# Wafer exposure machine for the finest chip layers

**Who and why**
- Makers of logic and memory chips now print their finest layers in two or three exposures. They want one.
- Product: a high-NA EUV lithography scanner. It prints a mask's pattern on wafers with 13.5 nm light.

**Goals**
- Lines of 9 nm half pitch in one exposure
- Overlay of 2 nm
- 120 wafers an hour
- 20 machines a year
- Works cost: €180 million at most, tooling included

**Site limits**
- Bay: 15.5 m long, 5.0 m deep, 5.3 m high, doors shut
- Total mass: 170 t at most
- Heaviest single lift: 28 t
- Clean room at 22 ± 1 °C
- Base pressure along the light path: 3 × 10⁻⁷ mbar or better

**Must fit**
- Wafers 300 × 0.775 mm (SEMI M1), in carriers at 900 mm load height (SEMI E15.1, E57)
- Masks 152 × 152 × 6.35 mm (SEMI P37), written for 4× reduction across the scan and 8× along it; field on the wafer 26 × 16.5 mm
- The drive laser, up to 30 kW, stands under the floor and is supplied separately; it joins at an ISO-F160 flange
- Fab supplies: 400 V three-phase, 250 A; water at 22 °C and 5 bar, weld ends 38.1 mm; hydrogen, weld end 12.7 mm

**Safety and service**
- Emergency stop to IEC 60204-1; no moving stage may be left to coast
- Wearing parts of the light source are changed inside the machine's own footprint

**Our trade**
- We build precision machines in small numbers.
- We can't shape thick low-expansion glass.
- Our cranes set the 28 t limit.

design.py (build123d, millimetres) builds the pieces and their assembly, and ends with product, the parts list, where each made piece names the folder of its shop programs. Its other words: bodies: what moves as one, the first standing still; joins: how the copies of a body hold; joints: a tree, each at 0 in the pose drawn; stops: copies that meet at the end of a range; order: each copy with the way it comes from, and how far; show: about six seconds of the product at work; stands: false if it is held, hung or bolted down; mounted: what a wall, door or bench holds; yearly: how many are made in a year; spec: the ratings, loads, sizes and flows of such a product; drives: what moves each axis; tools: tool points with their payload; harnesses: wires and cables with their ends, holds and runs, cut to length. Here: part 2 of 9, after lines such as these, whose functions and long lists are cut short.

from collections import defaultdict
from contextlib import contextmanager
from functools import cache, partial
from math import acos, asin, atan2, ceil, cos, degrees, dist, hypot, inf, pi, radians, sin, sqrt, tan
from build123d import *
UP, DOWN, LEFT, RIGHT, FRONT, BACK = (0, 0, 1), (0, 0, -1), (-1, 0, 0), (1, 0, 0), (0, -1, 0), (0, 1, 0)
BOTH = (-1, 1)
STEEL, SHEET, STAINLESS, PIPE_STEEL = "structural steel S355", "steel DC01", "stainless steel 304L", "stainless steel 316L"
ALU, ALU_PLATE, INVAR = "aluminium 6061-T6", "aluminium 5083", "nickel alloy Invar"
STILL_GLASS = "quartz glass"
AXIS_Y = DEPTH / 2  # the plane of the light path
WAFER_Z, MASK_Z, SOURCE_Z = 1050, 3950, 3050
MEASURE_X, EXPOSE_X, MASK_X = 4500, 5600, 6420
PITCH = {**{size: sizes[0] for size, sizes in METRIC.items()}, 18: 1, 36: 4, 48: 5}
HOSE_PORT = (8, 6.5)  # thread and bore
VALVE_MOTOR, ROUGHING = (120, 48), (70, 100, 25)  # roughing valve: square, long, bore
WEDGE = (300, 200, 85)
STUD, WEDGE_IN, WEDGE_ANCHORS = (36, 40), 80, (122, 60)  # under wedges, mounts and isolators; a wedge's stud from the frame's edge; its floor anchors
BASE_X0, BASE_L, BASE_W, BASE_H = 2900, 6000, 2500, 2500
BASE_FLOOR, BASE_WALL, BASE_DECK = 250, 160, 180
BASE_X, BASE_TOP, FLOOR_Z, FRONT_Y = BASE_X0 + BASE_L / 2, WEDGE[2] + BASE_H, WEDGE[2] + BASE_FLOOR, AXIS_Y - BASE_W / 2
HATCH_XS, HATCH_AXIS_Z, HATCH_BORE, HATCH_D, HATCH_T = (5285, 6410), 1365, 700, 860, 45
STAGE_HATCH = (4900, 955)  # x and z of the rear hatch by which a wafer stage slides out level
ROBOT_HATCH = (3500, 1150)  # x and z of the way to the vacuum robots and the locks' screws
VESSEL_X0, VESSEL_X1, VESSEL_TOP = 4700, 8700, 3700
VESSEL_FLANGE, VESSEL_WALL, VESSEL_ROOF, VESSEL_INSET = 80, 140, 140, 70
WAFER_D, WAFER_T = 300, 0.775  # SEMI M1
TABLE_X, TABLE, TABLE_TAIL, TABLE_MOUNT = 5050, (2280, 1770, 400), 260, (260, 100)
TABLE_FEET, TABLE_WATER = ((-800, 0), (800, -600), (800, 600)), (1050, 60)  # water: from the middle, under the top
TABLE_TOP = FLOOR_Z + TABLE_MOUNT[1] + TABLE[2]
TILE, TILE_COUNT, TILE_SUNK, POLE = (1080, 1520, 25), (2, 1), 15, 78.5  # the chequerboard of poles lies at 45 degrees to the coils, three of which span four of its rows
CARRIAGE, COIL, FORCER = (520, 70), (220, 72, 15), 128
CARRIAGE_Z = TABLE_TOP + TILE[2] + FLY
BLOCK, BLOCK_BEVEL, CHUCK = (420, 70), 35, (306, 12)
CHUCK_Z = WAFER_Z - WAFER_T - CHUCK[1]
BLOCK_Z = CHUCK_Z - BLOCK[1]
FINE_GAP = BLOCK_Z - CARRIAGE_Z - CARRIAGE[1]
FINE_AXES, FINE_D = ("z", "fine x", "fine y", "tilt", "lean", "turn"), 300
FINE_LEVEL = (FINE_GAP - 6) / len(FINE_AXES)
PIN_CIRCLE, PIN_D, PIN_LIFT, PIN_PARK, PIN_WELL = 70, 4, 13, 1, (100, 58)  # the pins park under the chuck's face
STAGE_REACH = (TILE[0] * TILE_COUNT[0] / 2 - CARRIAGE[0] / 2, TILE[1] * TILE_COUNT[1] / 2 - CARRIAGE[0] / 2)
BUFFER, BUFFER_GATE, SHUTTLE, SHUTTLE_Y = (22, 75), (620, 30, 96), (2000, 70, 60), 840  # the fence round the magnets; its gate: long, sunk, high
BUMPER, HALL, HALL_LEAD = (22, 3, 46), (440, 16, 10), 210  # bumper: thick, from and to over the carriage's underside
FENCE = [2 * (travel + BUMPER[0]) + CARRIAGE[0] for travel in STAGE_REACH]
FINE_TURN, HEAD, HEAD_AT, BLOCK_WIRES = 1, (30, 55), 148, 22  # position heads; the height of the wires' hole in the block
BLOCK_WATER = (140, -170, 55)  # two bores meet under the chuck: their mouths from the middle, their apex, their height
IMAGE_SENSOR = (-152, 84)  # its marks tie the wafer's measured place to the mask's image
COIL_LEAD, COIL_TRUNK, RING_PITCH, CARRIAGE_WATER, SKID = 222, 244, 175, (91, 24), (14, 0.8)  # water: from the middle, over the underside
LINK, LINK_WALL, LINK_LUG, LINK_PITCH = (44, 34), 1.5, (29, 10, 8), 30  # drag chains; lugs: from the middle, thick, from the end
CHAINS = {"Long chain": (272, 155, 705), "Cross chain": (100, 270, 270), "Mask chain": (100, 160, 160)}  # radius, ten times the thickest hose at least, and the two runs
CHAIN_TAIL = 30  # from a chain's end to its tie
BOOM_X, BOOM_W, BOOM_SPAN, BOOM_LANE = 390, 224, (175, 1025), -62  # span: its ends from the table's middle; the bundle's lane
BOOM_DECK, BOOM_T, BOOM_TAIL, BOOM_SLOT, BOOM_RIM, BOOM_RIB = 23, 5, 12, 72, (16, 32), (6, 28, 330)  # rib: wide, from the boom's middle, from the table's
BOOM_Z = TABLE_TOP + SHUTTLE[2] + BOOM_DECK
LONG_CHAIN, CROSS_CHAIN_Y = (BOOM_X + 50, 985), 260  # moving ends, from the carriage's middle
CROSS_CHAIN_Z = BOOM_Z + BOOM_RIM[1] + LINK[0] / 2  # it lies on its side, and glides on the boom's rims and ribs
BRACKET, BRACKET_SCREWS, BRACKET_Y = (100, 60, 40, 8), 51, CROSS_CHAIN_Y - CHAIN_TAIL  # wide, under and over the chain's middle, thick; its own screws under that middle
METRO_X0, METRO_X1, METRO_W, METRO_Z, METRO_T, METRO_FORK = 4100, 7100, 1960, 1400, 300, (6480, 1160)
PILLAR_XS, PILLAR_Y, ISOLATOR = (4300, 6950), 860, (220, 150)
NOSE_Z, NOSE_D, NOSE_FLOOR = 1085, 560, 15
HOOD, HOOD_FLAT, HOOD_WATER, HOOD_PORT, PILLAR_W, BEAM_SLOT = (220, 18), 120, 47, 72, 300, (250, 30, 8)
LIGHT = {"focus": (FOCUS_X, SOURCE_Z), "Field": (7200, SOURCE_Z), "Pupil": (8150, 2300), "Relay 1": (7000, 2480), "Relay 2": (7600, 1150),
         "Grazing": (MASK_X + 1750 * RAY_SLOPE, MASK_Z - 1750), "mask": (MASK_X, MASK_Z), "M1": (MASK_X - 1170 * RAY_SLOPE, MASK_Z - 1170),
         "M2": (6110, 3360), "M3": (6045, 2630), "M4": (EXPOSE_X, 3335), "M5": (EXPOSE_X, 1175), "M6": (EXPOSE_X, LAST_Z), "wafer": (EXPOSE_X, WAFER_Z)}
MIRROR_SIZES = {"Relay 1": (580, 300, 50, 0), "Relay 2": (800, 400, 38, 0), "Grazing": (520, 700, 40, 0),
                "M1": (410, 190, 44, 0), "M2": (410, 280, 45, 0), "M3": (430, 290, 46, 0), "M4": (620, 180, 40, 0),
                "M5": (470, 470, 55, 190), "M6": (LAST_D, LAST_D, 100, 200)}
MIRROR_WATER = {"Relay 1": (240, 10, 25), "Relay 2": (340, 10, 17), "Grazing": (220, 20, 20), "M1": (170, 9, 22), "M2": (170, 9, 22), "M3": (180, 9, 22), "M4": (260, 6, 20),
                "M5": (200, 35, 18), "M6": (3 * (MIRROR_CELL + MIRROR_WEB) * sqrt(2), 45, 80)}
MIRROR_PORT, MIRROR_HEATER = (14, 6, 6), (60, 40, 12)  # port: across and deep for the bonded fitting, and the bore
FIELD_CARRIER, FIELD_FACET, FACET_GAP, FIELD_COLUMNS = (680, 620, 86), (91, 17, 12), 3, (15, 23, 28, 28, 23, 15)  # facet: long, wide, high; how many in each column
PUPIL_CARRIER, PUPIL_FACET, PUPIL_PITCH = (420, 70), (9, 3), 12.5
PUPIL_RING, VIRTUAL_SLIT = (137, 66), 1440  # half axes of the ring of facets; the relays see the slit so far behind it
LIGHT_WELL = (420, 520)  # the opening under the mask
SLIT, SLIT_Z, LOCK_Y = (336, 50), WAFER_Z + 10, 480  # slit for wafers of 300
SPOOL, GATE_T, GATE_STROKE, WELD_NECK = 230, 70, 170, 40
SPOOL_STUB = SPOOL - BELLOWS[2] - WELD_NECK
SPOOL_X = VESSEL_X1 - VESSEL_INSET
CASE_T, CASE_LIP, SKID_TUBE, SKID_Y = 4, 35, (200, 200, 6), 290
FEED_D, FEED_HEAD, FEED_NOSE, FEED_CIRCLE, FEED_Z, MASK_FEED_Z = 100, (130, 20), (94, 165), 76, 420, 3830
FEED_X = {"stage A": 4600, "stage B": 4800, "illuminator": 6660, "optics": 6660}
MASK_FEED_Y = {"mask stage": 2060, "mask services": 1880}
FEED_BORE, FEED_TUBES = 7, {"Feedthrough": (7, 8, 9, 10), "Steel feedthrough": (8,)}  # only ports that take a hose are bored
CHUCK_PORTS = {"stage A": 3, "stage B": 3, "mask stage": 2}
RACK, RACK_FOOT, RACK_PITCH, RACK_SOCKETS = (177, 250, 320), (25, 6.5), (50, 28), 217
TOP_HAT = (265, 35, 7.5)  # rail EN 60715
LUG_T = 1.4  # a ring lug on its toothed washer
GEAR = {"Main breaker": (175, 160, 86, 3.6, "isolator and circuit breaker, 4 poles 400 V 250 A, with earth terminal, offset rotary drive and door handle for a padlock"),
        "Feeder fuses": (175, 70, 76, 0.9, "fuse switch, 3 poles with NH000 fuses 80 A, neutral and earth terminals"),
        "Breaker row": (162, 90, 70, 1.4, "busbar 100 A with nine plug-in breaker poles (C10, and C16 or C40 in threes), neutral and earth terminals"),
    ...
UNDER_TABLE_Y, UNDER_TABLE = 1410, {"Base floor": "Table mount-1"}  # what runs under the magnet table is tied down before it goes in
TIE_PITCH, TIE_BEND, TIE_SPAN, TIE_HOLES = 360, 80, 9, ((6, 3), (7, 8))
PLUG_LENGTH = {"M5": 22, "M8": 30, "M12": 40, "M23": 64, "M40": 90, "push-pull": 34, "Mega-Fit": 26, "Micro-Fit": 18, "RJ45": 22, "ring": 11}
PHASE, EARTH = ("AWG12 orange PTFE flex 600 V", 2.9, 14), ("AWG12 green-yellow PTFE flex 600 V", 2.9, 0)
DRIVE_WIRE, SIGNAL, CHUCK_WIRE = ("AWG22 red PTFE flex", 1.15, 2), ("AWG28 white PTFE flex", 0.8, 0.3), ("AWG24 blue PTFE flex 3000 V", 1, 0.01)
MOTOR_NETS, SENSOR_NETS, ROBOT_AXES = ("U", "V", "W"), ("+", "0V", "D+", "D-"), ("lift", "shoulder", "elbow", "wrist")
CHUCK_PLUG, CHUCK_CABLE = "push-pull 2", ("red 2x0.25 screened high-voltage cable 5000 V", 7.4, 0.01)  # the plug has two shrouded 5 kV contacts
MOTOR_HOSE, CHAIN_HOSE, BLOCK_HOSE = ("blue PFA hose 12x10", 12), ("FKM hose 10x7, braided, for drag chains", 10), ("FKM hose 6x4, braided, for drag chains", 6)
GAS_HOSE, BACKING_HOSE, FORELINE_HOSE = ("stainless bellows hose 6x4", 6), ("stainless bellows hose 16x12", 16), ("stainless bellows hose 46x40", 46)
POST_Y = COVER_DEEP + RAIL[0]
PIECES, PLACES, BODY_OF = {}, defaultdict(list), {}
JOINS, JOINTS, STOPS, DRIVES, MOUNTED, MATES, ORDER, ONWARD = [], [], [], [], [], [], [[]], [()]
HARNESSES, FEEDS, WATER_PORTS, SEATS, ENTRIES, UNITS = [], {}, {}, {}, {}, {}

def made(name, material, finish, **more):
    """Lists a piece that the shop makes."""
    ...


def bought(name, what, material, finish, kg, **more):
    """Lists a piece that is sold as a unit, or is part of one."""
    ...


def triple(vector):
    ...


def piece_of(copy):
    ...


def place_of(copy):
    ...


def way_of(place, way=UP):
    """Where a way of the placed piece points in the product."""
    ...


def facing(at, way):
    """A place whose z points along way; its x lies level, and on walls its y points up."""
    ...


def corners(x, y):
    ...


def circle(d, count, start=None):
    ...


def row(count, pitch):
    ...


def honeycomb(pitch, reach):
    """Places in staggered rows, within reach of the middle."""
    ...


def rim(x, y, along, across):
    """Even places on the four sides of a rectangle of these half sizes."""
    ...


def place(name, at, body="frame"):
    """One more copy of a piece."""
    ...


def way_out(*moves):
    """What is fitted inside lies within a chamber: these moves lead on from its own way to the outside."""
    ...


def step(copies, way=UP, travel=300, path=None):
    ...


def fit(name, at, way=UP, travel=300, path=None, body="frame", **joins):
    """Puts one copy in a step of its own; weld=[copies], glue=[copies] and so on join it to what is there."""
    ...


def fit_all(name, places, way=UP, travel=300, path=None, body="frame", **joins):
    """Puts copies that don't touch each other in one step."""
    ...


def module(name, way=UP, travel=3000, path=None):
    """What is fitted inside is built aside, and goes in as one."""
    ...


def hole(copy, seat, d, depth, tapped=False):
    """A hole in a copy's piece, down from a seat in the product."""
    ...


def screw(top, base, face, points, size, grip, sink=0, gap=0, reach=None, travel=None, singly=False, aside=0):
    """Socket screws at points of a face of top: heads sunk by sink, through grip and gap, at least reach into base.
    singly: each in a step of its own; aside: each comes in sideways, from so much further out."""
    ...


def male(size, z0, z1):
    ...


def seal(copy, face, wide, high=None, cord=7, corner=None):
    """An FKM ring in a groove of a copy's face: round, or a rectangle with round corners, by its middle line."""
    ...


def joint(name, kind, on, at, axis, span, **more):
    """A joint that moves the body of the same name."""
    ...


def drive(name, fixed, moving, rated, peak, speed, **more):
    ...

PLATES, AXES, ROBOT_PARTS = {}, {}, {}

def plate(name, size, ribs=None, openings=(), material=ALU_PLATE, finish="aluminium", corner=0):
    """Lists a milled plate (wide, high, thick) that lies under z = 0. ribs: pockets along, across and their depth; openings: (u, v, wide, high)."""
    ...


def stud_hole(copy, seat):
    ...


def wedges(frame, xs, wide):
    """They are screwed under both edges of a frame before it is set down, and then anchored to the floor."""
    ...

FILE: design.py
def slide(name, what, size, carriage, at, base, body, span, rating=None, start=0, thread=6, cross=None, **more):
    """A bought linear unit (long, wide, high) along x of its place, screwed to base, with its carriage at start. Gives the carriage and its top.
    cross: the body and rating of a table that runs across the carriage."""
    long, wide, high = size
    bed, car = f"{name} bed", f"{name} carriage"
    AXES[bed], AXES[car] = (size, None), (size, carriage)
    bought(bed, what, "aluminium and steel", "aluminium", long * wide * high * 2e-6)
    bought(car, what, "aluminium and steel", "black anodised", carriage * wide * high * 1.5e-6)
    pair = [place(bed, at, BODY_OF[base]), place(car, at * Pos(start, 0), body)]
    if cross:
        table = f"{name} table"
        AXES[table], PIECES[table] = AXES[car], dict(PIECES[car])
        pair.append(place(table, at * Pos(start, 0, high / 2), cross[0]))
    step(pair, way_of(at), 30)
    screw(pair[0], base, at * Pos(0, 0, high / 2), [(s * (long / 2 - 1.5 * thread), 0) for s in BOTH], thread, high / 2)
    if rating:
        joint(body, "slide", BODY_OF[base], (at * Pos(start, 0, high)).position, way_of(at, RIGHT), span)
        drive(body, *pair[:2], *rating, **more)
    if cross:
        joint(cross[0], "slide", body, (at * Pos(start, 0, high)).position, way_of(at, BACK), span)
        drive(cross[0], *pair[1:], *cross[1])
    return pair[-1], place_of(pair[-1]) * Pos(0, 0, high)


def eye_threads(copy, face, points, size):
    """Tapped holes for the eye bolts that a piece is lifted by."""
    for u, v in points:
        hole(copy, face * Pos(u, v), size, 1.5 * size, tapped=True)


def screw_in(name, what, kg, size, long, base, seat, passage=None, finish="stainless"):
    """A bought unit with a threaded stud, in a tapped hole; passage: the bore (across, deep) that goes on from it."""
    thread = {"male": True, "d": size, "pitch": PITCH[size], "from": [0, 0, 0], "to": [0, 0, -long]}
    hole(base, seat, size, long + 2 * PITCH[size], tapped=True)
    if passage:
        hole(base, seat, *passage)
    return fit(bought(name, what, PIPE_STEEL, finish, kg, threads=[thread]), seat, way_of(seat), long + 10, body=BODY_OF[base])


def feedthrough(key, wall, face, thick):
    material, name = PIECES[piece_of(wall)]["material"], "Steel feedthrough" if key in MASK_FEED_Y else "Feedthrough"
    what = f"weld-in hermetic feedthrough 100, collar of {material}: one power and six push-pull sockets a side (19 poles, or 2 poles 5 kV for a chuck), tubes: {len(FEED_TUBES[name])}"
    hole(wall, face, FEED_D + 0.2, thick)
    bought(name, what, material, "stainless", 5.5)
    FEEDS[key] = fit(name, face, way_of(face), FEED_NOSE[1] + 5, weld=[wall])


def gauge(wall, face, thick):
    return screw_in("Vacuum gauge", "wide range vacuum gauge with fieldbus, M20 stud with FKM ring, 24 V 2 W", 0.6, 20, 14, wall, face, (12, thick))


def vent_valve(wall, face, thick):
    return screw_in("Vent valve", "nitrogen vent valve with diffuser and fieldbus, M20 stud with FKM ring, 24 V 4 W", 0.4, 20, 14, wall, face, (12, thick))


def roughing_valve(wall, face, thick):
    return screw_in("Roughing valve", "in-line vacuum valve, bore 25, closed without current, with fieldbus, M36 stud with FKM ring, 24 V 8 W", 1.5, 36, 14, wall, face, (ROUGHING[2], thick))


def relief_valve(wall, face, thick):
    return screw_in("Relief valve", "vacuum-tight relief valve, bore 25, opens 0.1 bar over the room, M36 stud with FKM ring", 0.6, 36, 14, wall, face, (ROUGHING[2], thick))


def door_sensor(base, seat):
    return screw_in("Door sensor", "inductive safety sensor M18 x 1, two channels, for wiring in series, 24 V", 0.09, 18, POST_Y - 4, base, seat)


def plugged_bore(copy, mouth, deep):
    screw_in("Screw plug", "headless screw plug M12 with sealing cone, 316L", 0.008, 12, 10, copy, mouth, (9, deep))


def flow_switch(copy, mouth, deep):
    """It shuts a water bore as a plug does, and withdraws the laser's permit if the water is slow or warm."""
    screw_in("Flow switch", "calorimetric flow and temperature switch, M12 stud with sealing cone, two channels, for wiring in series, 24 V", 0.12, 12, 10, copy, mouth, (9, deep))


def channel(copy, mouth, deep):
    """A gun-drilled water channel, shut by a welded plug."""
    hole(copy, mouth, 32, deep)
    fit(made("Channel plug", PIPE_STEEL, "stainless"), mouth, way_of(mouth), 40, weld=[copy])


def hose_port(copy, mouth, deep, port=HOSE_PORT):
    """A tapped hole for a hose's fitting, and the bore that goes on from it."""
    hole(copy, mouth, port[0], 10, tapped=True)
    hole(copy, mouth, port[1], deep)
    return copy, "fitting", mouth


def water_loop(copy, face, half, deep, side, shut=plugged_bore):
    """Two bores in from a face, and a plugged one across their ends from the side."""
    WATER_PORTS[copy] = [hose_port(copy, face * Pos(s * half, 0), deep) for s in BOTH]
    shut(copy, face * facing((side, 0, -deep), RIGHT), side + half + 6)


def chain_screws(link, holder):
    screw(link, holder, place_of(link) * Pos(LINK_LUG[2], 0, LINK_LUG[1]), [(0, s * LINK_LUG[0]) for s in BOTH], 6, LINK_LUG[1], reach=8)


def chain(name, end, base, body, way=UP, flipped=False):
    """A drag chain with its fixed end on this place, and its bend toward x. Gives the end link that goes with the body."""
    radius, *runs = CHAINS[name]
    at = end * Pos(runs[flipped], 0, radius + LINK[1] / 2) * Rot(180 * flipped, 0, 0)
    moving = end * Pos(runs[flipped] - runs[not flipped], 0, 2 * radius + LINK[1]) * Rot(180, 0, 0)
    what = f"vacuum drag chain {LINK[0]} x {LINK[1]} with snap-in crossbars on both radii and two end links; radius and length as drawn"
    links, link = bought(name, what, "PEEK", "#e9e6dc plastic", (sum(runs) + pi * radius) / 4000, flexible=True), bought("Chain end", what, "PEEK", "#e9e6dc plastic", 0.012)
    _, fixed, driven = step([place(links, at, BODY_OF[base]), place(link, end, BODY_OF[base]), place(link, moving, body)], way, 100)
    chain_screws(fixed, base)
    return driven


def position_head():
    return bought("Position head", "two-axis grating position head 30 x 55, 5 V, with leads", "stainless steel and glass", "black anodised", 0.12)


def rack(base, at, path=None):
    """A bought controller with its sockets toward y of its place."""
    what = "motion and fieldbus controller with servo drives, 3 kV chuck supply and two-channel safe torque off for drives and valves, 14 sockets, 230 V 1500 W"
    copy = fit(bought("Control rack", what, "aluminium and steel", "#b9b9bd paint", 9), at, travel=50, path=path)
    with way_out((0, 0, RACK[2]), *(path or [])[1:]):
        screw(copy, base, at * Pos(0, 0, RACK_FOOT[1]), [(60 * s, s * (RACK[1] + RACK_FOOT[0]) / 2) for s in BOTH], 4, RACK_FOOT[1], reach=CASE_T - 0.5)
    return copy


# ==================== Wiring: an end is (copy, plug, place of its mouth), a tie is (copy, place on its face) ====================

def tie(copy, at, along, normal, sheet=0, lean=45, scale=1):
    """A cable tie through two holes: straight through a sheet, or slanted so that they meet under the face. scale: for the strap of a thick bundle."""
    _, seat = band(copy, at, along, normal)
    for s, (d, past) in zip(BOTH, TIE_HOLES):
        if sheet:
            hole(copy, seat * Pos(0, s * TIE_SPAN), 6, sheet)
        else:
            hole(copy, seat * Pos(0, scale * s * TIE_SPAN) * Rot(-lean * s, 0, 0) * Pos(0, 0, scale * 4), scale * d, scale * (round(TIE_SPAN / sin(radians(lean))) + past))
    return copy, seat


def band(copy, at, along, normal):
    """A cable tie round a bar, pipe or rung; on a cover, a glued mount."""
    return copy, Location(Plane(at, x_dir=along, z_dir=normal))


def ties(copy, normal, *course, pitch=TIE_PITCH, **how):
    """Ties along a course on a face, clear of its corners."""
    course, found = [Vector(p) for p in course], []
    for k, (a, b) in enumerate(zip(course, course[1:])):
        way = (b - a).normalized()
        a, b = a + way * TIE_BEND * (k > 0), b - way * TIE_BEND * (k < len(course) - 2)
        count = ceil(((b - a).length - 1) / pitch)
        found += [tie(copy, a + (b - a) * (n / max(count, 1)), way, normal, **how) for n in range(count + 1)]
    return found


def floor_ties(copy, z, *course, **how):
    return ties(copy, UP, *[(x, y, z) for x, y in course], **how)


def wall_ties(copy, y, normal, *course, **how):
    return ties(copy, normal, *[(x, y, z) for x, z in course], **how)


def earth_screw(copy, at, out):
    """A screw of its own in a top face, for the ring lug of an earth wire that leaves this way."""
    hole(copy, Pos(at), 4, 8, tapped=True)
    fit("Screw M4x8", Pos(at) * Pos(0, 0, LUG_T), travel=15, body=BODY_OF[copy])
    return copy, "ring M4", Location(Plane(at, x_dir=UP, z_dir=out))


def socket(copy, plug, at, out):
    """An end on a copy, in its piece's coordinates."""
    return copy, plug, place_of(copy) * facing(at, out)


def feed(key, number, inside=True):
    """Port 0 of a feedthrough takes the forcers' currents, 1 to 6 take signals and small motors, 7 to 10 hoses."""
    at = place_of(FEEDS[key]) * Pos(*[(0, 0), *circle(FEED_CIRCLE, 10, 0)][number])
    plug = "fitting" if number > 6 else CHUCK_PLUG if number == CHUCK_PORTS.get(key) else "push-pull 19" if number else "M40 13"
    return FEEDS[key], plug, at * (facing((0, 0, -FEED_NOSE[1]), DOWN) if inside else Pos(0, 0, FEED_HEAD[1]))


def rack_socket(copy, number, plug="push-pull 19"):
    """Socket 12 is the amplifier's or a lock pump's; 11, 13 and 14 take the stop circuit, the supply and the network."""
    return socket(copy, {11: "M12 4", 13: "M12 power 3", 14: "RJ45"}.get(number, plug), ((number % 2 - 0.5) * RACK_PITCH[0], RACK[1] / 2, RACK_SOCKETS + row(7, -RACK_PITCH[1])[(number - 1) // 2]), BACK)


def terminal(copy, way, ways, plug="spring", level=-1):
    """One of so many terminals in a row along the lower edge (-1), the middle or the upper edge of a unit's front."""
    wide, high, deep, *_ = GEAR[piece_of(copy)]
    return copy, plug, place_of(copy) * Pos(row(ways, wide / ways)[way - 1], level * (high / 2 - 20), TOP_HAT[2] + deep) * Rot(0, 0, 90)


def on_bench(*copies):
    """Ties and plugs that go on as soon as their piece is fitted."""
    return {piece_of(copy): copy for copy in copies}


def easy_curve(a, leave, b, arrive):
    """Points of the curve from a to b that leaves and arrives along these ways."""
    span = b - a
    pulls = [way * span.length * min(1, 2 / (3.001 + 3 * way.dot(span.normalized()))) for way in (leave, arrive)]
    terms = list(zip(a, span, *pulls))
    return [tuple(p + s * (3 - 2 * t) * t * t + (u * (1 - t) - v * t) * 3 * t * (1 - t) for p, s, u, v in terms) for t in (k / 8 for k in range(9))]


def length_of(points):
    return sum(map(dist, points, points[1:]))


def tightest_bend(points):
    sides = [(dist(p, q), dist(q, r), dist(p, r)) for p, q, r in zip(points, points[1:], points[2:])]
    return min(a * b * c / (sqrt(abs((a + b + c) * (a + b - c) * (a - b + c) * (b + c - a))) + 1e-6) for a, b, c in sides)


class Harness:
    """A tree of runs from the supply outward, laid at this step of the order. Ends join it at the nearest tie that gives an easy bend.
    early: pieces whose ties and ends can't be reached by now, each with the copy after whose step they are put on."""

    def __init__(self, name, early=None):
        self.entry = {"name": name, "after": ORDER[-1][-1]["put"][0], "ends": {}, "holds": {}, "runs": [], "wires": [], "cables": []}
        self.early, self.stations, self.spots, self.flow, self.runs, self.lines, self.pins = early or {}, {}, {}, {}, [], [], defaultdict(dict)

    def __enter__(self):
        return self

    def key(self, station):
        spot = tuple(station[-1].position)
        known = [key for key, other in self.spots.items() if dist(other, spot) < 0.1]
        key = known[0] if known else f"{'X' if len(station) == 3 else 'g' if 'gland' in station[0] else 't'}{len(self.stations) + 1}"
        self.stations.setdefault(key, station)
        self.spots.setdefault(key, spot)
        return key

    def pose(self, key, onward, sense, lift):
        """Where a free length starts (sense 1) or stops (-1), and the way that the bundle goes there."""
        _, *plug, at = self.stations[key]
        if plug:
            return (at * Pos(0, 0, PLUG_LENGTH.get(plug[0].split()[0], 0))).position, Vector(way_of(at)) * sense
        along = Vector(way_of(at, RIGHT))
        return (at * Pos(0, 0, lift * (key[0] == "t"))).position, self.flow.get(key, along if along.dot(onward) >= 0 else -along)

    def course(self, a, points, b, lifts=(5, 5)):
        marks = [self.stations[a][-1].position, *points, self.stations[b][-1].position]
        (marks[0], leave), (marks[-1], arrive) = self.pose(a, marks[1] - marks[0], 1, lifts[0]), self.pose(b, marks[-1] - marks[-2], -1, lifts[1])
        ways = [leave, *[((q - p).normalized() + (r - q).normalized()).normalized() for p, q, r in zip(marks, marks[1:], marks[2:])], arrive]
        return [tuple(marks[0]), *[p for k in range(len(marks) - 1) for p in easy_curve(marks[k], ways[k], marks[k + 1], ways[k + 1])[1:]]], leave, arrive

    def run(self, *via, **how):
        """Ends and ties in turn, with points between them where the way isn't the plain one. less: what rounded corners and stripped ends take off the length."""
        start, points = self.key(via[0]), []
        for item in via[1:]:
            if isinstance(item, Vector):
                points.append(item)
                continue
            stop = self.key(item)
            _, self.flow[start], self.flow[stop] = self.course(start, points, stop)
            self.runs.append((start, points, stop, how))
            start, points = stop, []

    def nearest(self, end, course_to, radius):
        """The tie from which the way to the end is shortest; a bend under the radius counts as a detour."""
        spot, costs = self.spots[self.key(end)], {}
        for key in sorted((key for key in self.flow if key[0] == "t"), key=lambda key: dist(self.spots[key], spot)):
            if dist(self.spots[key], spot) - max(PLUG_LENGTH.values()) - 10 < min(costs.values(), default=inf):
                course = course_to(key)[0]
                costs[key] = length_of(course) + 40 * max(0, radius - tightest_bend(course))
        return self.stations[min((key for key in self.flow if key in costs), key=costs.get)]

    def branch(self, *via, radius=50):
        lead = next(k for k, item in enumerate(via) if not isinstance(item, Vector))
        self.run(self.nearest(via[lead], lambda key: self.course(key, via[:lead], self.key(via[lead])), radius), *via)

    def merge(self, end, radius=50):
        self.run(end, self.nearest(end, lambda key: self.course(self.key(end), [], key), radius))

    def gear(self, entry, *which):
        """A terminal, with its loop through the cabinet's gland."""
        end, middle = terminal(*which), entry[1].position
        mouth = self.pose(self.key(end), Vector(), 1, 0)[0]
        front = Vector(middle.X, mouth.Y, middle.Z)
        via = [entry, front, (front + mouth) / 2 - Vector(0, (front - mouth).length / 2), end]
        self.run(*via[::1 if self.flow[self.key(entry)].Y < 0 else -1])
        return end

    def connect(self, a, b, d, springy):
        radius = 6 * d if springy else 18
        if self.key(a) not in self.flow:
            self.merge(a, radius)
        if self.key(b) not in self.flow:
            self.branch(b, radius=radius)
        self.lines.append((self.key(a), self.key(b), d, springy))
        return self.key(a), self.key(b)

    def wires(self, a, b, label, nets, wire):
        for net in (f"{label} {net}".strip() for net in nets):
            pins = [f"{key}.{self.pins[key].setdefault(net, len(self.pins[key]) + 1)}" for key in self.connect(a, b, wire[1], False)]
            self.entry["wires"].append([net, *pins, wire[0], wire[2]])

    def servo(self, a, b, label, axes=("",)):
        """The phases of each motor, and the bus of their encoders."""
        for axis in axes:
            self.wires(a, b, f"{label} {axis}".strip(), MOTOR_NETS, DRIVE_WIRE)
        self.wires(a, b, label, SENSOR_NETS, SIGNAL)

    def cable(self, a, b, kind, d, amps=None, cores=None):
        """Nets are named after the unit that the cable serves, but for earth and those of a board."""
        own = lambda net: net if net == "PE" or ":" in b[1] else f"{b[0]} {net}"
        load = {"cores": [[own(net), str(pin), str(pin), colour, amps * (net != "PE")] for pin, (net, colour) in cores.items()]} if cores else {"amps": amps} if amps else {}
        self.entry["cables"].append({"kind": kind, "d": d, **dict(zip(("from", "to"), self.connect(a, b, d, True))), **load})

    def beyond(self, run):
        """The stations on the far side of a run."""
        found = {run[2]}
        while more := {s for other in self.runs if other is not run and {other[0], other[2]} & found for s in (other[0], other[2])} - found:
            found |= more
        return found

    def enter(self, key, lift):
        copy, *plug, at = self.stations[key]
        when = {"after": self.early[name] for name in (piece_of(copy), copy) if name in self.early}
        if not plug:
            how = {"by": copy} if key[0] == "g" else {"by": "glue", "on": copy} if piece_of(copy) in COVERS else {"tie": copy}
            self.entry["holds"].setdefault(key, {**how, "at": triple(self.pose(key, Vector(), 1, lift)[0]), "along": way_of(at, RIGHT), **when})
        elif ":" in plug[0]:
            self.entry["ends"][key] = {"board": copy, "ref": plug[0].partition(": ")[2], "keyed": "label", **when}
        else:
            threaded = {"fitted_in_place": True} if self.pins[key] and plug[0].split()[-1].isdigit() else {}
            self.entry["ends"][key] = {**({"on": copy} if plug[0] != "open" else {}), "by": plug[0], "at": triple(at.position), "out": way_of(at), "row": way_of(at, RIGHT),
                                       "keyed": "label", **threaded, **when}

    def __exit__(self, *_):
        loads = [[(d, springy) for a, b, d, springy in self.lines if (a in side) != (b in side)] for side in map(self.beyond, self.runs)]
        bundles = [hypot(*[d for d, _ in load]) * (1.2 if len(load) > 1 else 1) for load in loads]
        lifts = {key: max(d for run, d in zip(self.runs, bundles) if key in (run[0], run[2])) / 2 + 0.5 for key in self.flow}
        for (a, points, b, how), load in filter(lambda pair: pair[1], zip(self.runs, loads)):
            for key in (a, b):
                self.enter(key, lifts[key])
            course = self.course(a, points, b, (lifts[a], lifts[b]))[0]
            still, straight = BODY_OF[self.stations[a][0]] == BODY_OF[self.stations[b][0]], tightest_bend(course) > 3000
            dressed = still and not any(springy for _, springy in load)
            if straight or dressed and points:
                course[1:-1] = points
            run = {"via": [a, ceil((1.004 if still else 1.1) * length_of(course)) - how.get("less", 0), *[[round(v, 1) for v in p] for p in course[1:-1]], b]}
            run |= {"dressed": True} if dressed else {}
            run |= {"cover": "braid"} if straight and sum(not springy for _, springy in load) > 4 else {}
            if "chain" in how:
                radius, *straights = CHAINS[how["chain"]]
                run = {"via": [a, round(sum(straights) + pi * radius + 2 * CHAIN_TAIL), b], "chain": True}
            self.entry["runs"].append(run)
        HARNESSES.append(self.entry)


def jumper(name, a, b, cable, *via, early=None):
    """One ready-made cable or hose."""
    with Harness(name, early) as h:
        h.run(a, *via, b)
        h.cable(a, b, *cable)


# ==================== Layout, in the order of assembly ====================

def lay_base():
    tall, across = BASE_H - BASE_FLOOR - BASE_DECK, BASE_W - 2 * BASE_WALL
    middle, reach = FLOOR_Z + tall / 2, VESSEL_X1 - VESSEL_X0 - 300
    with module("base frame"):  # electron-beam welded
        floor = fit(plate("Base floor", (BASE_L, BASE_W, BASE_FLOOR), (10, 4, 130)), facing((BASE_X, AXIS_Y, WEDGE[2]), DOWN))
        walls = [fit(plate(name, (BASE_L, tall, BASE_WALL), (12, 4, 80)), facing((BASE_X, AXIS_Y + way[1] * BASE_W / 2, middle), way), weld=[floor])
                 for name, way in (("Base front", FRONT), ("Base rear", BACK))]
        walls += [fit(plate(name, (across, tall, BASE_WALL), (4, 4, 80), slits), facing((BASE_X + way[0] * BASE_L / 2, AXIS_Y, middle), way), weld=[floor, *walls])
                  for name, way, slits in (("Lock bulkhead", LEFT, [(s * LOCK_Y, SLIT_Z - middle, *SLIT) for s in BOTH]), ("Source bulkhead", RIGHT, []))]
        fit(plate("Base deck", (BASE_L, BASE_W, BASE_DECK), (10, 4, 90), [((VESSEL_X0 + VESSEL_X1) / 2 - BASE_X, 0, reach, across)]), Pos(BASE_X, AXIS_Y, BASE_TOP), weld=walls)
        wedges(floor, [BASE_X + x for x in row(5, 1400)], BASE_W)
    eye_threads("Base deck-1", Pos(BASE_X, AXIS_Y, BASE_TOP), corners(BASE_L / 2 - 90, BASE_W / 2 - 90), 48)
    for key, x in FEED_X.items():
        feedthrough(key, walls[0], facing((x, FRONT_Y, FEED_Z + 150 * (key == "optics")), FRONT), BASE_WALL)
    gauge(walls[0], facing((FEED_X["stage B"], FRONT_Y, FEED_Z + 110), FRONT), BASE_WALL)


def lay_optics_vessel():
    x, long = (VESSEL_X0 + VESSEL_X1) / 2, VESSEL_X1 - VESSEL_X0
    tall, inset = VESSEL_TOP - VESSEL_ROOF - BASE_TOP - VESSEL_FLANGE, VESSEL_INSET + VESSEL_WALL
    middle, foot = BASE_TOP + VESSEL_FLANGE + tall / 2, Pos(x, AXIS_Y, BASE_TOP + VESSEL_FLANGE)
    steel = dict(material=STAINLESS, finish="stainless")
    seal("Base deck-1", Pos(x, AXIS_Y, BASE_TOP), long - 220, BASE_W - 240, 10)
    with module("optics vessel", travel=1500):
        flange = fit(plate("Vessel flange", (long, BASE_W, VESSEL_FLANGE), None, [(0, 0, long - 2 * inset, BASE_W - 2 * inset)], corner=40, **steel), foot)
        walls = [fit(plate(name, (long - 2 * VESSEL_INSET, tall, VESSEL_WALL), (8, 2, 40), **steel),
                     facing((x, AXIS_Y + way[1] * (BASE_W / 2 - VESSEL_INSET), middle), way), weld=[flange]) for name, way in (("Vessel front", FRONT), ("Vessel rear", BACK))]
        walls += [fit(plate(name, (BASE_W - 2 * inset, tall, VESSEL_WALL), (5, 2, 40), **steel), facing((x + way[0] * (long / 2 - VESSEL_INSET), AXIS_Y, middle), way), weld=[flange, *walls])
                  for name, way in (("Vessel end", LEFT), ("Vessel source end", RIGHT))]
        inlet = facing((SPOOL_X, AXIS_Y, SOURCE_Z), RIGHT)
        hole(walls[-1], inlet, 100, VESSEL_WALL)
        spool = fit(made("Focus spool", PIPE_STEEL, "stainless"), inlet, RIGHT, weld=walls[-1:])
        # The source is aligned, and grows, against the scanner by up to 2 mm each way without loading the gate valve
        bellows = fit(made("Source bellows", PIPE_STEEL, "stainless"), inlet * Pos(0, 0, SPOOL_STUB), RIGHT, weld=[spool])
        UNITS["focus flange"] = fit(made("Weld flange 160", PIPE_STEEL, "stainless"), inlet * Pos(0, 0, SPOOL) * Rot(180, 0, 0), RIGHT, weld=[bellows])
        fit(plate("Vessel roof", (long, BASE_W, VESSEL_ROOF), None, [(MASK_X - x, 0, *LIGHT_WELL)], corner=40, **steel), Pos(x, AXIS_Y, VESSEL_TOP), weld=walls)
    eye_threads("Vessel roof-1", facing((x, FRONT_Y, VESSEL_TOP - VESSEL_ROOF / 2), FRONT), [(-1500, 0), (1500, 0)], 48)
    eye_threads("Vessel roof-1", facing((x, FRONT_Y + BASE_W, VESSEL_TOP - VESSEL_ROOF / 2), BACK), [(-1500, 0), (1500, 0)], 48)
    screw(flange, "Base deck-1", foot, rim(long / 2 - 35, BASE_W / 2 - 35, 4, 2), 24, VESSEL_FLANGE, singly=True)
    hatches = [("Base front-1", facing((x, FRONT_Y, HATCH_AXIS_Z), FRONT)) for x in HATCH_XS]  # the stages' chains and plugs are reached through these
    for wall, face in (*hatches, *[("Base rear-1", facing((x, FRONT_Y + BASE_W, z), BACK)) for x, z in (ROBOT_HATCH, STAGE_HATCH)]):
        hole(wall, face, HATCH_BORE, BASE_WALL)
        seal(wall, face, HATCH_BORE + 50)
        screw(fit(made("Round cover", ALU, "#4a4c52 anodised"), face, way_of(face)), wall, face * Pos(0, 0, HATCH_T), circle(HATCH_D - 50, 6), 16, HATCH_T)
    eye_threads("Round cover-1", place_of("Round cover-1") * Pos(0, 0, HATCH_T + 20), [(0, 250)], 16)


def lay_cable_bracket(base, x, side, way):
    """A plate on the right face of base, which takes an end of the cross chain on the side that looks this way."""
    middle = Vector(x + BRACKET[3] / 2, AXIS_Y + side * BRACKET_Y, CROSS_CHAIN_Z)
    bracket = fit(made("Cable bracket", STAINLESS, "stainless"), facing(middle, way), RIGHT, 30, body=BODY_OF[base])
    screw(bracket, base, facing(middle, RIGHT) * Pos(0, -BRACKET_SCREWS, BRACKET[3] / 2), [(0, 0), (-side * (CHAIN_TAIL + LINK_LUG[2]), 0)], 6, BRACKET[3])
    return bracket


def block_port(block, side):
    """One leg of the water's way under the chuck; the hose's fitting is bonded into it."""
    apart, apex, level = BLOCK_WATER
    mouth, tip = Vector(BLOCK[0] / 2 + BLOCK[1] - BLOCK_BEVEL - level, side * apart, level), Vector(apex, 0, level)
    seat = place_of(block) * facing(mouth, (mouth - tip).normalized())
    hole(block, seat * Pos(0, 0, 6), 6, round(dist(mouth, tip)) + 8 + side)
    return block, "fitting", seat


def lay_wafer_stage(tag, x, side, table, tile):
    """A levitated carriage with four forcers, the fine stage on it, and the shuttle whose boom carries its chain."""
    scan, cross, fine, pins = (f"stage {tag} {axis}" for axis in ("x", "y", "turn", "pins"))
    span = [TABLE_X - STAGE_REACH[0] - x, TABLE_X + STAGE_REACH[0] - x]
    shuttle, top = slide("Shuttle", "vacuum linear motor axis 450 N, 2000 long", SHUTTLE, 240, Pos(TABLE_X + BOOM_X, AXIS_Y + side * SHUTTLE_Y, TABLE_TOP), table, scan, span, start=x - TABLE_X, thread=10)
    boom = fit(made("Cable boom", ALU, "aluminium"), top * Rot(0, 0, 90 + 90 * side), body=scan)
    screw(boom, shuttle, top * Pos(0, 0, BOOM_DECK), [(-56, 0), (56, 0)], 8, BOOM_DECK - 10, sink=10)
    fixed = lay_cable_bracket(boom, x + BOOM_X + BOOM_W / 2, side, LEFT)
    at, half = Pos(x, AXIS_Y, CARRIAGE_Z), CARRIAGE[0] / 2
    joint(scan, "slide", "frame", top.position, RIGHT, span, after={"stage A y": -LOCK_Y, "stage B y": LOCK_Y})  # the stages pass each other in two lanes
    joint(cross, "slide", scan, at.position, BACK, [-STAGE_REACH[1], STAGE_REACH[1]])
    with module(f"stage {tag}", path=[(-10, 0, 0), (0, 0, 400)]):
        carriage = fit(made("Stage carriage", ALU, "aluminium"), at, body=cross)
        apart, level = CARRIAGE_WATER
        WATER_PORTS[carriage] = [hose_port(carriage, at * Pos(COIL_LEAD, s * apart, CARRIAGE[1]), CARRIAGE[1] - level) for s in BOTH]
        for mouth, way, deep in (((half, -apart, level), RIGHT, half + 206), ((half, apart, level), RIGHT, half + 206), ((-200, -half, level + 1), FRONT, half + apart + 8)):
            plugged_bore(carriage, at * facing(mouth, way), deep)
        forcers = [at * Rot(0, 0, turn) * Pos(FORCER, FORCER + v) for turn in (0, 90, 180, 270) for v in row(3, COIL[1] + 2)]
        for forcer in forcers:
            hole(carriage, forcer * Pos(COIL_LEAD - FORCER, 0, CARRIAGE[1]), 12, CARRIAGE[1] - COIL[2])
        coils = fit_all(made("Stage coil", "copper winding", "copper"), forcers, DOWN, 30, body=cross, glue=[carriage])
        # Away from the gratings, in the lanes and at the robots, the stage is commutated and held level by what this reads of the magnets
        what = "cross of three-axis Hall sensors with four gap sensors at its tips, six axes to 10 um over the magnets, 24 V, with leads"
        fit(bought("Hall array", what, "stainless steel and ceramic", "black anodised", 0.4), at, DOWN, 30, body=cross, glue=[carriage])
        hole(carriage, at * Pos(0, HALL_LEAD, CARRIAGE[1]), 8, CARRIAGE[1] - HALL[2])
        what = "crush frame of vented aluminium honeycomb, 12 kN over 17 mm on each side"  # takes the 190 J of a stage that runs away at full speed
        bumper = fit(bought("Stage bumper", what, "aluminium", "aluminium", 0.3), at, DOWN, 60, body=cross, glue=[carriage])
        driver = lay_cable_bracket(carriage, x + half, side, RIGHT)
        unit, seat = "six-axis voice coil actuator with magnetic weight relief, 600 N up and 900 N across", at * Pos(0, 0, CARRIAGE[1])
        bodies = [cross, *[f"stage {tag} {axis}" for axis in FINE_AXES]]
        stator, *tier = (bought(f"Fine actuator {k}", unit, "aluminium and steel", "nickel", kg) for k, kg in enumerate((3, 0.8, 0.8)))
        tiers = step([place(stator, seat, cross), *[place(tier[k % 2], seat * Pos(0, 0, 6 + k * FINE_LEVEL), body) for k, body in enumerate(bodies[1:])]])
        screw(tiers[0], carriage, seat * Pos(0, 0, 6), [(-165, -165), (165, 165)], 6, 6)
        block = fit(made("Stage block", "ceramic SiC", "#c9cacf ceramic"), Pos(x, AXIS_Y, BLOCK_Z), body=fine, glue=[tiers[-1]])
        WATER_PORTS[block] = [block_port(block, s) for s in BOTH]
        fit_all(position_head(), [Pos(x + u, AXIS_Y + v, CHUCK_Z) for u, v in corners(HEAD_AT, HEAD_AT)], travel=80, body=fine, glue=[block])
        what = "aerial image sensor 30 x 55 with fiducial plate, 5 V, with leads"
        fit(bought("Image sensor", what, "stainless steel and glass", "chrome", 0.12), Pos(x, AXIS_Y, WAFER_Z) * Pos(*IMAGE_SENSOR), travel=80, body=fine, glue=[block])
        well, unit = Pos(x, AXIS_Y, CHUCK_Z - PIN_WELL[1]), "voice coil actuator 20 N, stroke 13, guided"
        lifter = step([place(bought("Pin actuator", unit, "steel", "nickel", 0.15), well, fine), place(bought("Pin plunger", unit, "aluminium", "aluminium", 0.03), well, pins)])
        JOINS.append([lifter[0], block, "glue"])
        fit(made("Pin spider", "ceramic Al2O3", "white ceramic"), well * Pos(0, 0, 36), body=pins, glue=[lifter[1]])
        chuck = fit(made("Wafer chuck", "ceramic AlN", "#2c2d31 ceramic"), Pos(x, AXIS_Y, CHUCK_Z), body=fine, glue=[block])
    link = chain("Cross chain", Location(Plane((x + BOOM_X + BOOM_W / 2, AXIS_Y + side * CROSS_CHAIN_Y, CROSS_CHAIN_Z), x_dir=(0, side, 0), z_dir=LEFT)), fixed, cross)
    chain_screws(link, driver)
    lying, loose = Pos(x, AXIS_Y, WAFER_Z - WAFER_T), f"wafer {tag}"
    wafer = fit(bought("Wafer", "silicon wafer 300 x 0.775", "crystal silicon", "#5a5f8a chrome", 0.128, prop=True), lying, body=loose)  # the chuck clamps it by its charge
    MATES.append([chuck, "wafer chuck 300"])
    drive(scan, tile, coils[0], 3000, 7000, 2000, **{"with": cross})
    drive(cross, tile, coils[3], 3000, 7000, 2000, **{"with": scan})
    for k, (kind, axis, reach, rating) in enumerate((("slide", UP, 1, (600, 1200, 50)), *[("slide", axis, 1, (900, 2000, 50)) for axis in (RIGHT, BACK)],
                                                     *[("hinge", axis, FINE_TURN, (40, 90, 10)) for axis in (RIGHT, BACK, UP)])):
        joint(bodies[k + 1], kind, bodies[k], (x, AXIS_Y, BLOCK_Z - FINE_GAP / 2), axis, [-reach, reach])
        drive(bodies[k + 1], tiers[k], tiers[k + 1], *rating)
    joint(pins, "slide", fine, well.position, UP, [0, PIN_LIFT], after={cross: side * LOCK_Y})  # they rise only in a robot's lane
    drive(pins, *lifter, 20, 45, 100)
    joint(loose, "slide", fine, lying.position, UP, [0, PIN_LIFT], loose=True, after={cross: side * LOCK_Y})  # the pins lift it off the chuck
    STOPS.append({"joint": loose, "at": 0, "between": [wafer, chuck]})
    return bumper

def wire_wafer_stage(n, tag, x, side):
    """From the feedthrough over the floor, the long chain, the boom and the cross chain to the carriage, and round its rim."""
    key, y = f"stage {tag}", lambda v: AXIS_Y + side * v
    carriage, block, boom = (f"{name}-{n}" for name in ("Stage carriage", "Stage block", "Cable boom"))
    start, fixed, lane, top = FEED_X[key], TABLE_X + LONG_CHAIN[0], y(LONG_CHAIN[1]), Pos(x, AXIS_Y, CARRIAGE_Z + CARRIAGE[1])
    with way_out((640, 0, 0), (0, 0, 2300)):
        chain_screws(chain("Long chain", Pos(fixed, lane, FLOOR_Z), "Base floor-1", BODY_OF[boom], RIGHT, flipped=side > 0), boom)
    floor = floor_ties("Base floor-1", FLOOR_Z, *([(start, UNDER_TABLE_Y), (start, lane)] if side > 0 else [(start + 500, lane)]), (fixed - CHAIN_TAIL, lane))
    floor[:0] = [tie("Base floor-1", (start + 170, lane + 75, FLOOR_Z), RIGHT, UP)] if side < 0 else []
    inward, outward = x + BOOM_X + BOOM_LANE, x + BOOM_X + BOOM_W / 2
    turn = (outward - LINK[1] / 2 - inward) / 2
    along = [tie(boom, (x + LONG_CHAIN[0] - CHAIN_TAIL, lane, BOOM_Z - BOOM_T), RIGHT, DOWN, BOOM_TAIL), Vector(inward + 14, y(LONG_CHAIN[1] - 38), BOOM_Z - 19),
             tie(boom, (inward, y(SHUTTLE_Y + 22), BOOM_Z), BACK, UP, lean=30), *floor_ties(boom, BOOM_Z, (inward, y(650)), (inward, y(BRACKET_Y)), sheet=BOOM_T, pitch=220),
             Vector(inward + turn, y(BRACKET_Y - turn), CROSS_CHAIN_Z - 18), tie(f"Cable bracket-{2 * n - 1}", (outward, y(BRACKET_Y), CROSS_CHAIN_Z), BACK, LEFT, BRACKET[3])]
    over = tie(f"Cable bracket-{2 * n}", (x + CARRIAGE[0] / 2 + BRACKET[3], y(BRACKET_Y), CROSS_CHAIN_Z), BACK, RIGHT, BRACKET[3])
    sides = [top * Rot(0, 0, -side * angle) for angle in (0, 90, 180, 270, 0)]
    ring = [tie(carriage, (at * Pos(COIL_TRUNK, -side * v)).position, way_of(at, BACK), UP) for at in sides for v in row(3, RING_PITCH)][1:13]
    with Harness(f"Wafer stage {tag}", UNDER_TABLE | on_bench(carriage, boom, f"Fine actuator 0-{n}", f"Pin actuator-{n}", f"Stage coil-{12 * n}", f"Hall array-{n}") | {"Wafer chuck": f"Pin spider-{n}"}) as h:
        h.run(*floor)
        h.branch(tie("Magnet table-1", (TABLE_X + 100, y(TABLE[1] / 2), TABLE_TOP - 200), UP, (0, side, 0)))
        h.servo(feed(key, 4), socket(f"Shuttle bed-{n}", "lead", (100 - BOOM_X, side * SHUTTLE[1] / 2, 15), (0, side, 0)), "shuttle")
        h.run(floor[-1], along[0], chain="Long chain")
        h.flow[h.key(along[0])] = Vector(LEFT)
        h.run(*along)
        h.run(along[-1], over, chain="Cross chain")
        h.flow[h.key(over)] = Vector(0, -side)
        for copy, hose in ((carriage, CHAIN_HOSE), (block, BLOCK_HOSE)):  # the block has fresh water of its own, from a tee at the feedthrough
            for port, end in zip((8, 9), WATER_PORTS[copy]):
                h.run(over, end)
                h.cable(feed(key, port), end, *hose)
        h.run(over, Vector(over[1].position.X + 10, y(150), CROSS_CHAIN_Z), Vector(x + COIL_TRUNK, y(50), top.position.Z + 12), *ring)
        lead_to_coil(h, ring, hall := socket(f"Hall array-{n}", "lead", (0, HALL_LEAD, HALL[2]), UP), CARRIAGE[1] - HALL[2] + 10)
        h.wires(feed(key, 4), hall, "hall", SENSOR_NETS, SIGNAL)
        for forcer in range(4):
            coils = [socket(f"Stage coil-{12 * n - 11 + 3 * forcer + k}", "solder", (COIL_LEAD - FORCER, 0, COIL[2]), UP) for k in range(3)]
            wire_forcer(h, feed(key, 0), [forcer + 1], ring, coils, CARRIAGE[1] - COIL[2] + 12)
        h.wires(feed(key, 0), socket(f"Fine actuator 0-{n}", "screw", (178, -side * 40, 16), RIGHT), "", ["PE"], EARTH)
        stator = socket(f"Fine actuator 0-{n}", "lead", (-178, side * 70, 16), LEFT)
        h.wires(feed(key, 1), stator, "fine", [axis + pole for axis in ("z", "x", "y", "tilt", "lean", "turn") for pole in "+-"], DRIVE_WIRE)
        h.wires(feed(key, 1), stator, "fine", SENSOR_NETS, SIGNAL)
        for k in range(4):
            h.wires(feed(key, 2), socket(f"Position head-{4 * n - k}", "lead", (0, 0, -HEAD[1]), DOWN), f"head {k + 1}", SENSOR_NETS, SIGNAL)
        h.wires(feed(key, 4), socket(f"Image sensor-{n}", "lead", (0, 0, -HEAD[1]), DOWN), "image", SENSOR_NETS, SIGNAL)
        inner = lambda u, v: Vector(x + u, AXIS_Y + v, BLOCK_Z + BLOCK_WIRES)
        hole(block, facing(inner(-BLOCK[0] / 2, 0), LEFT), 10, (BLOCK[0] - PIN_WELL[0]) / 2 + 2)
        grip = tie(block, inner(-BLOCK[0] / 2, -side * 60), BACK, LEFT, 30)
        h.run(ring[5], inner(-COIL_TRUNK - 8, -side * 120) - Vector(0, 0, 20), grip)
        for port, end, points, label, wire in ((1, socket(f"Pin actuator-{n}", "solder", (-20, 0, 10), LEFT), [], "pins", DRIVE_WIRE),
                                               (3, socket(f"Wafer chuck-{n}", "solder", (-46, 0, 0), DOWN), [inner(-46, 0)], "chuck", CHUCK_WIRE)):
            h.run(grip, inner(-BLOCK[0] / 2 - 4, 0), *points, end)
            h.wires(feed(key, port), end, label, "+-", wire)


def lead_to_coil(h, trunk, end, deep):
    """From the last tie before it, through a hole so deep."""
    mouth = (end[2] * Pos(0, 0, deep)).position
    before = [(copy, seat) for copy, seat in trunk if h.flow[h.key((copy, seat))].dot(mouth - seat.position) > 25]
    h.run(min(before, key=lambda old: (old[1].position - mouth).length), mouth, end)


def wire_forcer(h, supply, bridges, trunk, coils, deep):
    """Three coils in star."""
    for end, phase in zip(coils, MOTOR_NETS):
        lead_to_coil(h, trunk, end, deep)
        h.wires(supply, end, "", [f"{phase}{bridge}" for bridge in bridges], PHASE)
    for pair in zip(coils, coils[1:]):
        h.wires(*pair, "", [f"star {bridge}" for bridge in bridges], PHASE)


def lay_wafer_stages():
    top, mounts = Pos(TABLE_X, AXIS_Y, TABLE_TOP), [(TABLE_X + u, AXIS_Y + v) for u, v in TABLE_FEET]
    name = bought("Table mount", "vacuum leaf spring mount with stud and spigot, 7000 kg", "stainless steel 304", "stainless", 14, threads=male(STUD[0], 0, -STUD[1]))
    with way_out((900, 0, 0), (0, 0, 2300)):
        feet = fit_all(name, [Pos(x, y, FLOOR_Z) for x, y in mounts])
        for foot in feet:
            stud_hole("Base floor-1", place_of(foot))
    with module("wafer stage module", path=[(0, 0, 40), (1100, 0, 0), (0, 0, 2300)]):
        table = fit(made("Magnet table", "stainless steel 430", "stainless"), top)
        WATER_PORTS[table] = [hose_port(table, top * facing((s * TABLE_WATER[0], -TABLE[1] / 2, -TABLE_WATER[1]), FRONT), TABLE[1] / 2) for s in BOTH]
        channel(table, top * facing((TABLE[0] / 2 + TABLE_TAIL, 0, -TABLE_WATER[1]), RIGHT), TABLE[0] + TABLE_TAIL - 50)
        for way in (FRONT, BACK):
            eye_threads(table, top * facing((TABLE_TAIL / 2, way[1] * TABLE[1] / 2, -130), way), [(-900, 0), (900, 0)], 36)
        name = bought("Magnet tile", "Halbach magnet array, NdFeB N52, poles at 78.5 on the diagonal, plate 1080 x 1520 x 40", "magnet NdFeB", "#55565a nickel", 490)
        tiles = [fit(name, top * Rot(0, 0, turn) * Pos(-TILE[0] / 2, 0), glue=[table]) for turn in (0, 180)]
        # With this gate out of the fence and its chain undone, a stage slides on a sled over the shuttle's bed and out of the rear hatch
        long, sunk, tall = BUFFER_GATE
        at = Pos(STAGE_HATCH[0], AXIS_Y + (FENCE[1] + BUFFER[0]) / 2, TABLE_TOP - sunk + tall)
        gate = fit(plate("Stage buffer", (long - 20, BUFFER[0], tall), material=ALU), at)
        screw(gate, table, at, [(u, 0) for u in row(2, 400)], 8, tall)
        for tag, x, side, own in (("A", MEASURE_X, -1, tiles[0]), ("B", EXPOSE_X, 1, tiles[1])):
            bumper = lay_wafer_stage(tag, x, side, table, own)
            STOPS.extend({"joint": f"stage {tag} y", "at": s * STAGE_REACH[1], "between": [bumper, table]} for s in BOTH)
    JOINS.extend([table, foot, "rests"] for foot in feet)
    wire_wafer_stage(1, "A", MEASURE_X, -1)
    wire_wafer_stage(2, "B", EXPOSE_X, 1)


def lay_metrology():
    isolators = []
    for x in PILLAR_XS:
        for s in BOTH:
            at = Pos(x, AXIS_Y + s * PILLAR_Y, FLOOR_Z) * Rot(0, 0, 90 - 90 * s)
            seat = Pos(x, AXIS_Y + s * PILLAR_Y, METRO_Z - ISOLATOR[1])
            with way_out((0, 0, 900), (max(5200 - x, 0), -s * 20, 0), (0, 0, 1500)):
                pillar = fit(made("Isolator pillar", STAINLESS, "stainless"), at, travel=50)
                screw(pillar, "Base floor-1", at * Pos(0, 130, 50), [(-190, 0), (190, 0)], 24, 50)
                name = bought("Isolator", "active air isolator with voice coils and stud, vacuum sealed, 8000 kg", "stainless steel 304", "stainless", 28, threads=male(STUD[0], 0, -STUD[1]))
                isolators.append(fit(name, seat, travel=50))
                stud_hole(pillar, seat)
    with module("metrology frame", path=[(0, 0, 100), (850, 0, 0), (0, 0, 1500)]):
        frame = fit(made("Metrology frame", INVAR, "stainless"), Pos(EXPOSE_X, AXIS_Y, METRO_Z))
        foot = Pos(MEASURE_X, AXIS_Y, NOSE_Z)
        with module("sensor column", DOWN, 400):
            column = fit(made("Sensor column", INVAR, "stainless"), foot)
            fit(made("Grating plate", STILL_GLASS, "#c8b98a ceramic"), foot, DOWN, 50, glue=[column])
            floor = foot * Pos(0, 0, NOSE_FLOOR)
            sensor = fit(bought("Alignment sensor", "grating alignment sensor head with fibre feed, 24 V", "aluminium", "aluminium", 5), floor)
            screw(sensor, column, floor * Pos(0, 0, 12), [(0, -80), (0, 80)], 6, 12, reach=8)
            for turn in (0, 180):
                at = floor * Rot(0, 0, turn) * Pos(165, 0)
                head = fit(bought("Height sensor", "ultraviolet grazing height sensor head, 24 V", "aluminium", "aluminium", 1.5), at)
                screw(head, column, at * Pos(0, 0, 12), [(0, -55), (0, 55)], 6, 12, reach=8)
        screw(column, frame, facing((MEASURE_X, AXIS_Y, METRO_Z - 30), DOWN), circle(660, 3), 16, 30, singly=True)
    for isolator in isolators:
        with way_out((900, 0, 0), (0, 0, 1000)):
            screw(frame, isolator, place_of(isolator) * Pos(0, 0, ISOLATOR[1] + METRO_T), [(0, 0)], 24, 80, sink=METRO_T - 80)
    eye_threads(frame, Pos(EXPOSE_X - 100, AXIS_Y, METRO_Z + METRO_T), corners(950, 800), 36)
    wire_isolators(1, "stage B", 5, (7, 10), 1)
    wire_isolators(3, "illuminator", 4, (7, 8), -1)
    with Harness("Wafer sensors", on_bench("Base front-1", sensor, head)) as h:
        x, level = FEED_X["stage B"], METRO_Z - 100
        hole(column, facing((MEASURE_X, AXIS_Y - NOSE_D / 2, level), FRONT), 20, 34)
        trunk = [*wall_ties("Base front-1", FRONT_Y + BASE_WALL, BACK, (x, FEED_Z + 220), (x, METRO_Z - 200)),
                 *ties(frame, DOWN, (MEASURE_X + 100, AXIS_Y - 900, METRO_Z), (MEASURE_X, AXIS_Y - 500, METRO_Z))]
        h.run(*trunk)
        for label, end, turn in (("alignment", socket(sensor, "push-pull 4", (0, -60, level - floor.position.Z), FRONT), []),
                                 *[(f"height {n}", socket(f"Height sensor-{n}", "push-pull 4", (25, 0, 130), UP), [Vector(MEASURE_X + s * 190, AXIS_Y, level)]) for n, s in ((1, 1), (2, -1))]):
            h.run(trunk[-1], *[Vector(MEASURE_X, AXIS_Y - v, level) for v in (380, 200)], *turn, end)
            h.wires(feed("stage B", 6), end, label, SENSOR_NETS, SIGNAL)


def wire_isolators(first, key, port, tubes, side):
    """Bus and air of two isolators, up the sides of their pillars that face the table."""
    face = place_of(f"Isolator-{first}").position.X + side * PILLAR_W / 2
    with Harness(f"Isolators {first} and {first + 1}", UNDER_TABLE | on_bench(f"Isolator pillar-{first + 1}")) as h:
        floor = floor_ties("Base floor-1", FLOOR_Z, (face + side * 240, UNDER_TABLE_Y), (face + side * 240, AXIS_Y + 820))
        for n, s, tube in zip((first, first + 1), BOTH, tubes):
            riser = ties(f"Isolator pillar-{n}", (side, 0, 0), *[(face, AXIS_Y + s * 1010, z) for z in (FLOOR_Z + 400, METRO_Z - 230)])
            trunk = [*floor, *riser] if s > 0 else riser
            h.run(*trunk)
            source = feed(key, port), feed(key, tube)
            for end in source:
                h.run(end, trunk[0])
            ends = [socket(f"Isolator-{n}", plug, (side * ISOLATOR[0] / 2, 0, z), (side, 0, 0)) for plug, z in (("push-pull 4", 50), ("fitting", 90))]
            h.wires(source[0], ends[0], f"isolator {n}", SENSOR_NETS, DRIVE_WIRE)
            h.cable(source[1], ends[1], *GAS_HOSE)


BRIDGES, BRIDGE_OF, MIRROR_FEET = {}, {}, circle(0.68, 3, 0)  # the feet in parts of the stance


def vertex(key):
    """A mirror's vertex: z along its normal, x across the plane of the light."""
    keys = list(LIGHT)
    before, here, after = (Vector(x, AXIS_Y, z) for x, z in (LIGHT[k] for k in keys[keys.index(key) - 1:keys.index(key) + 2]))
    return Location(Plane(here, x_dir=BACK, z_dir=(before - here).normalized() + (after - here).normalized()))


@cache
def facet_pairs():
    """The middles of each field facet and of the pupil facet on which it images the intermediate focus, column by column."""
    outward = lambda p: hypot(p[0] / PUPIL_RING[0], p[1] / PUPIL_RING[1])
    inside = [p for p in honeycomb(PUPIL_PITCH, PUPIL_RING[0]) if outward(p) < 1]
    ring, pairs = sorted(sorted(inside, key=outward)[-sum(FIELD_COLUMNS):]), []
    for u, count in zip(row(len(FIELD_COLUMNS), FIELD_FACET[0] + FACET_GAP), FIELD_COLUMNS):
        own = sorted(ring[len(pairs):len(pairs) + count], key=lambda p: -p[1])
        pairs += [((vertex("Field") * Pos(u, v)).position, (vertex("Pupil") * Pos(*p)).position) for v, p in zip(row(count, FIELD_FACET[1] + FACET_GAP), own)]
    return pairs


def facet_aim(key, level, before, here, after):
    """A facet's middle and normal in its mirror's own coordinates, such that light from before goes on to after."""
    local = (vertex(key) * Pos(0, 0, -level)).inverse()
    normal = ((before - here).normalized() + (after - here).normalized()).normalized()
    middle = (local * Pos(here)).position
    return middle, (local * Pos(here + normal)).position - middle


def is_small(key):
    return key in ("M1", "M2", "M3", "M4")


def mirror_port(key, mirror, side):
    """One leg of the water's way through a mirror."""
    (wide, high, *_), (apex, angle, level), (across, deep, bore_d) = MIRROR_SIZES[key], MIRROR_WATER[key], MIRROR_PORT
    along, aside = cos(radians(angle)), sin(radians(angle))
    long = round(min(apex * along + sqrt(max(wide, high) ** 2 / 4 - (apex * aside) ** 2), (apex + wide / 2) / along)) - deep
    seat = place_of(mirror) * facing((apex, 0, level + side / 2), (-along, side * aside, 0)) * Pos(0, 0, long)
    hole(mirror, seat * Pos(0, 0, 2 * deep), across, 2 * deep)
    hole(mirror, seat * Pos(0, 0, 1), bore_d, long + 5)
    return mirror, "fitting", seat
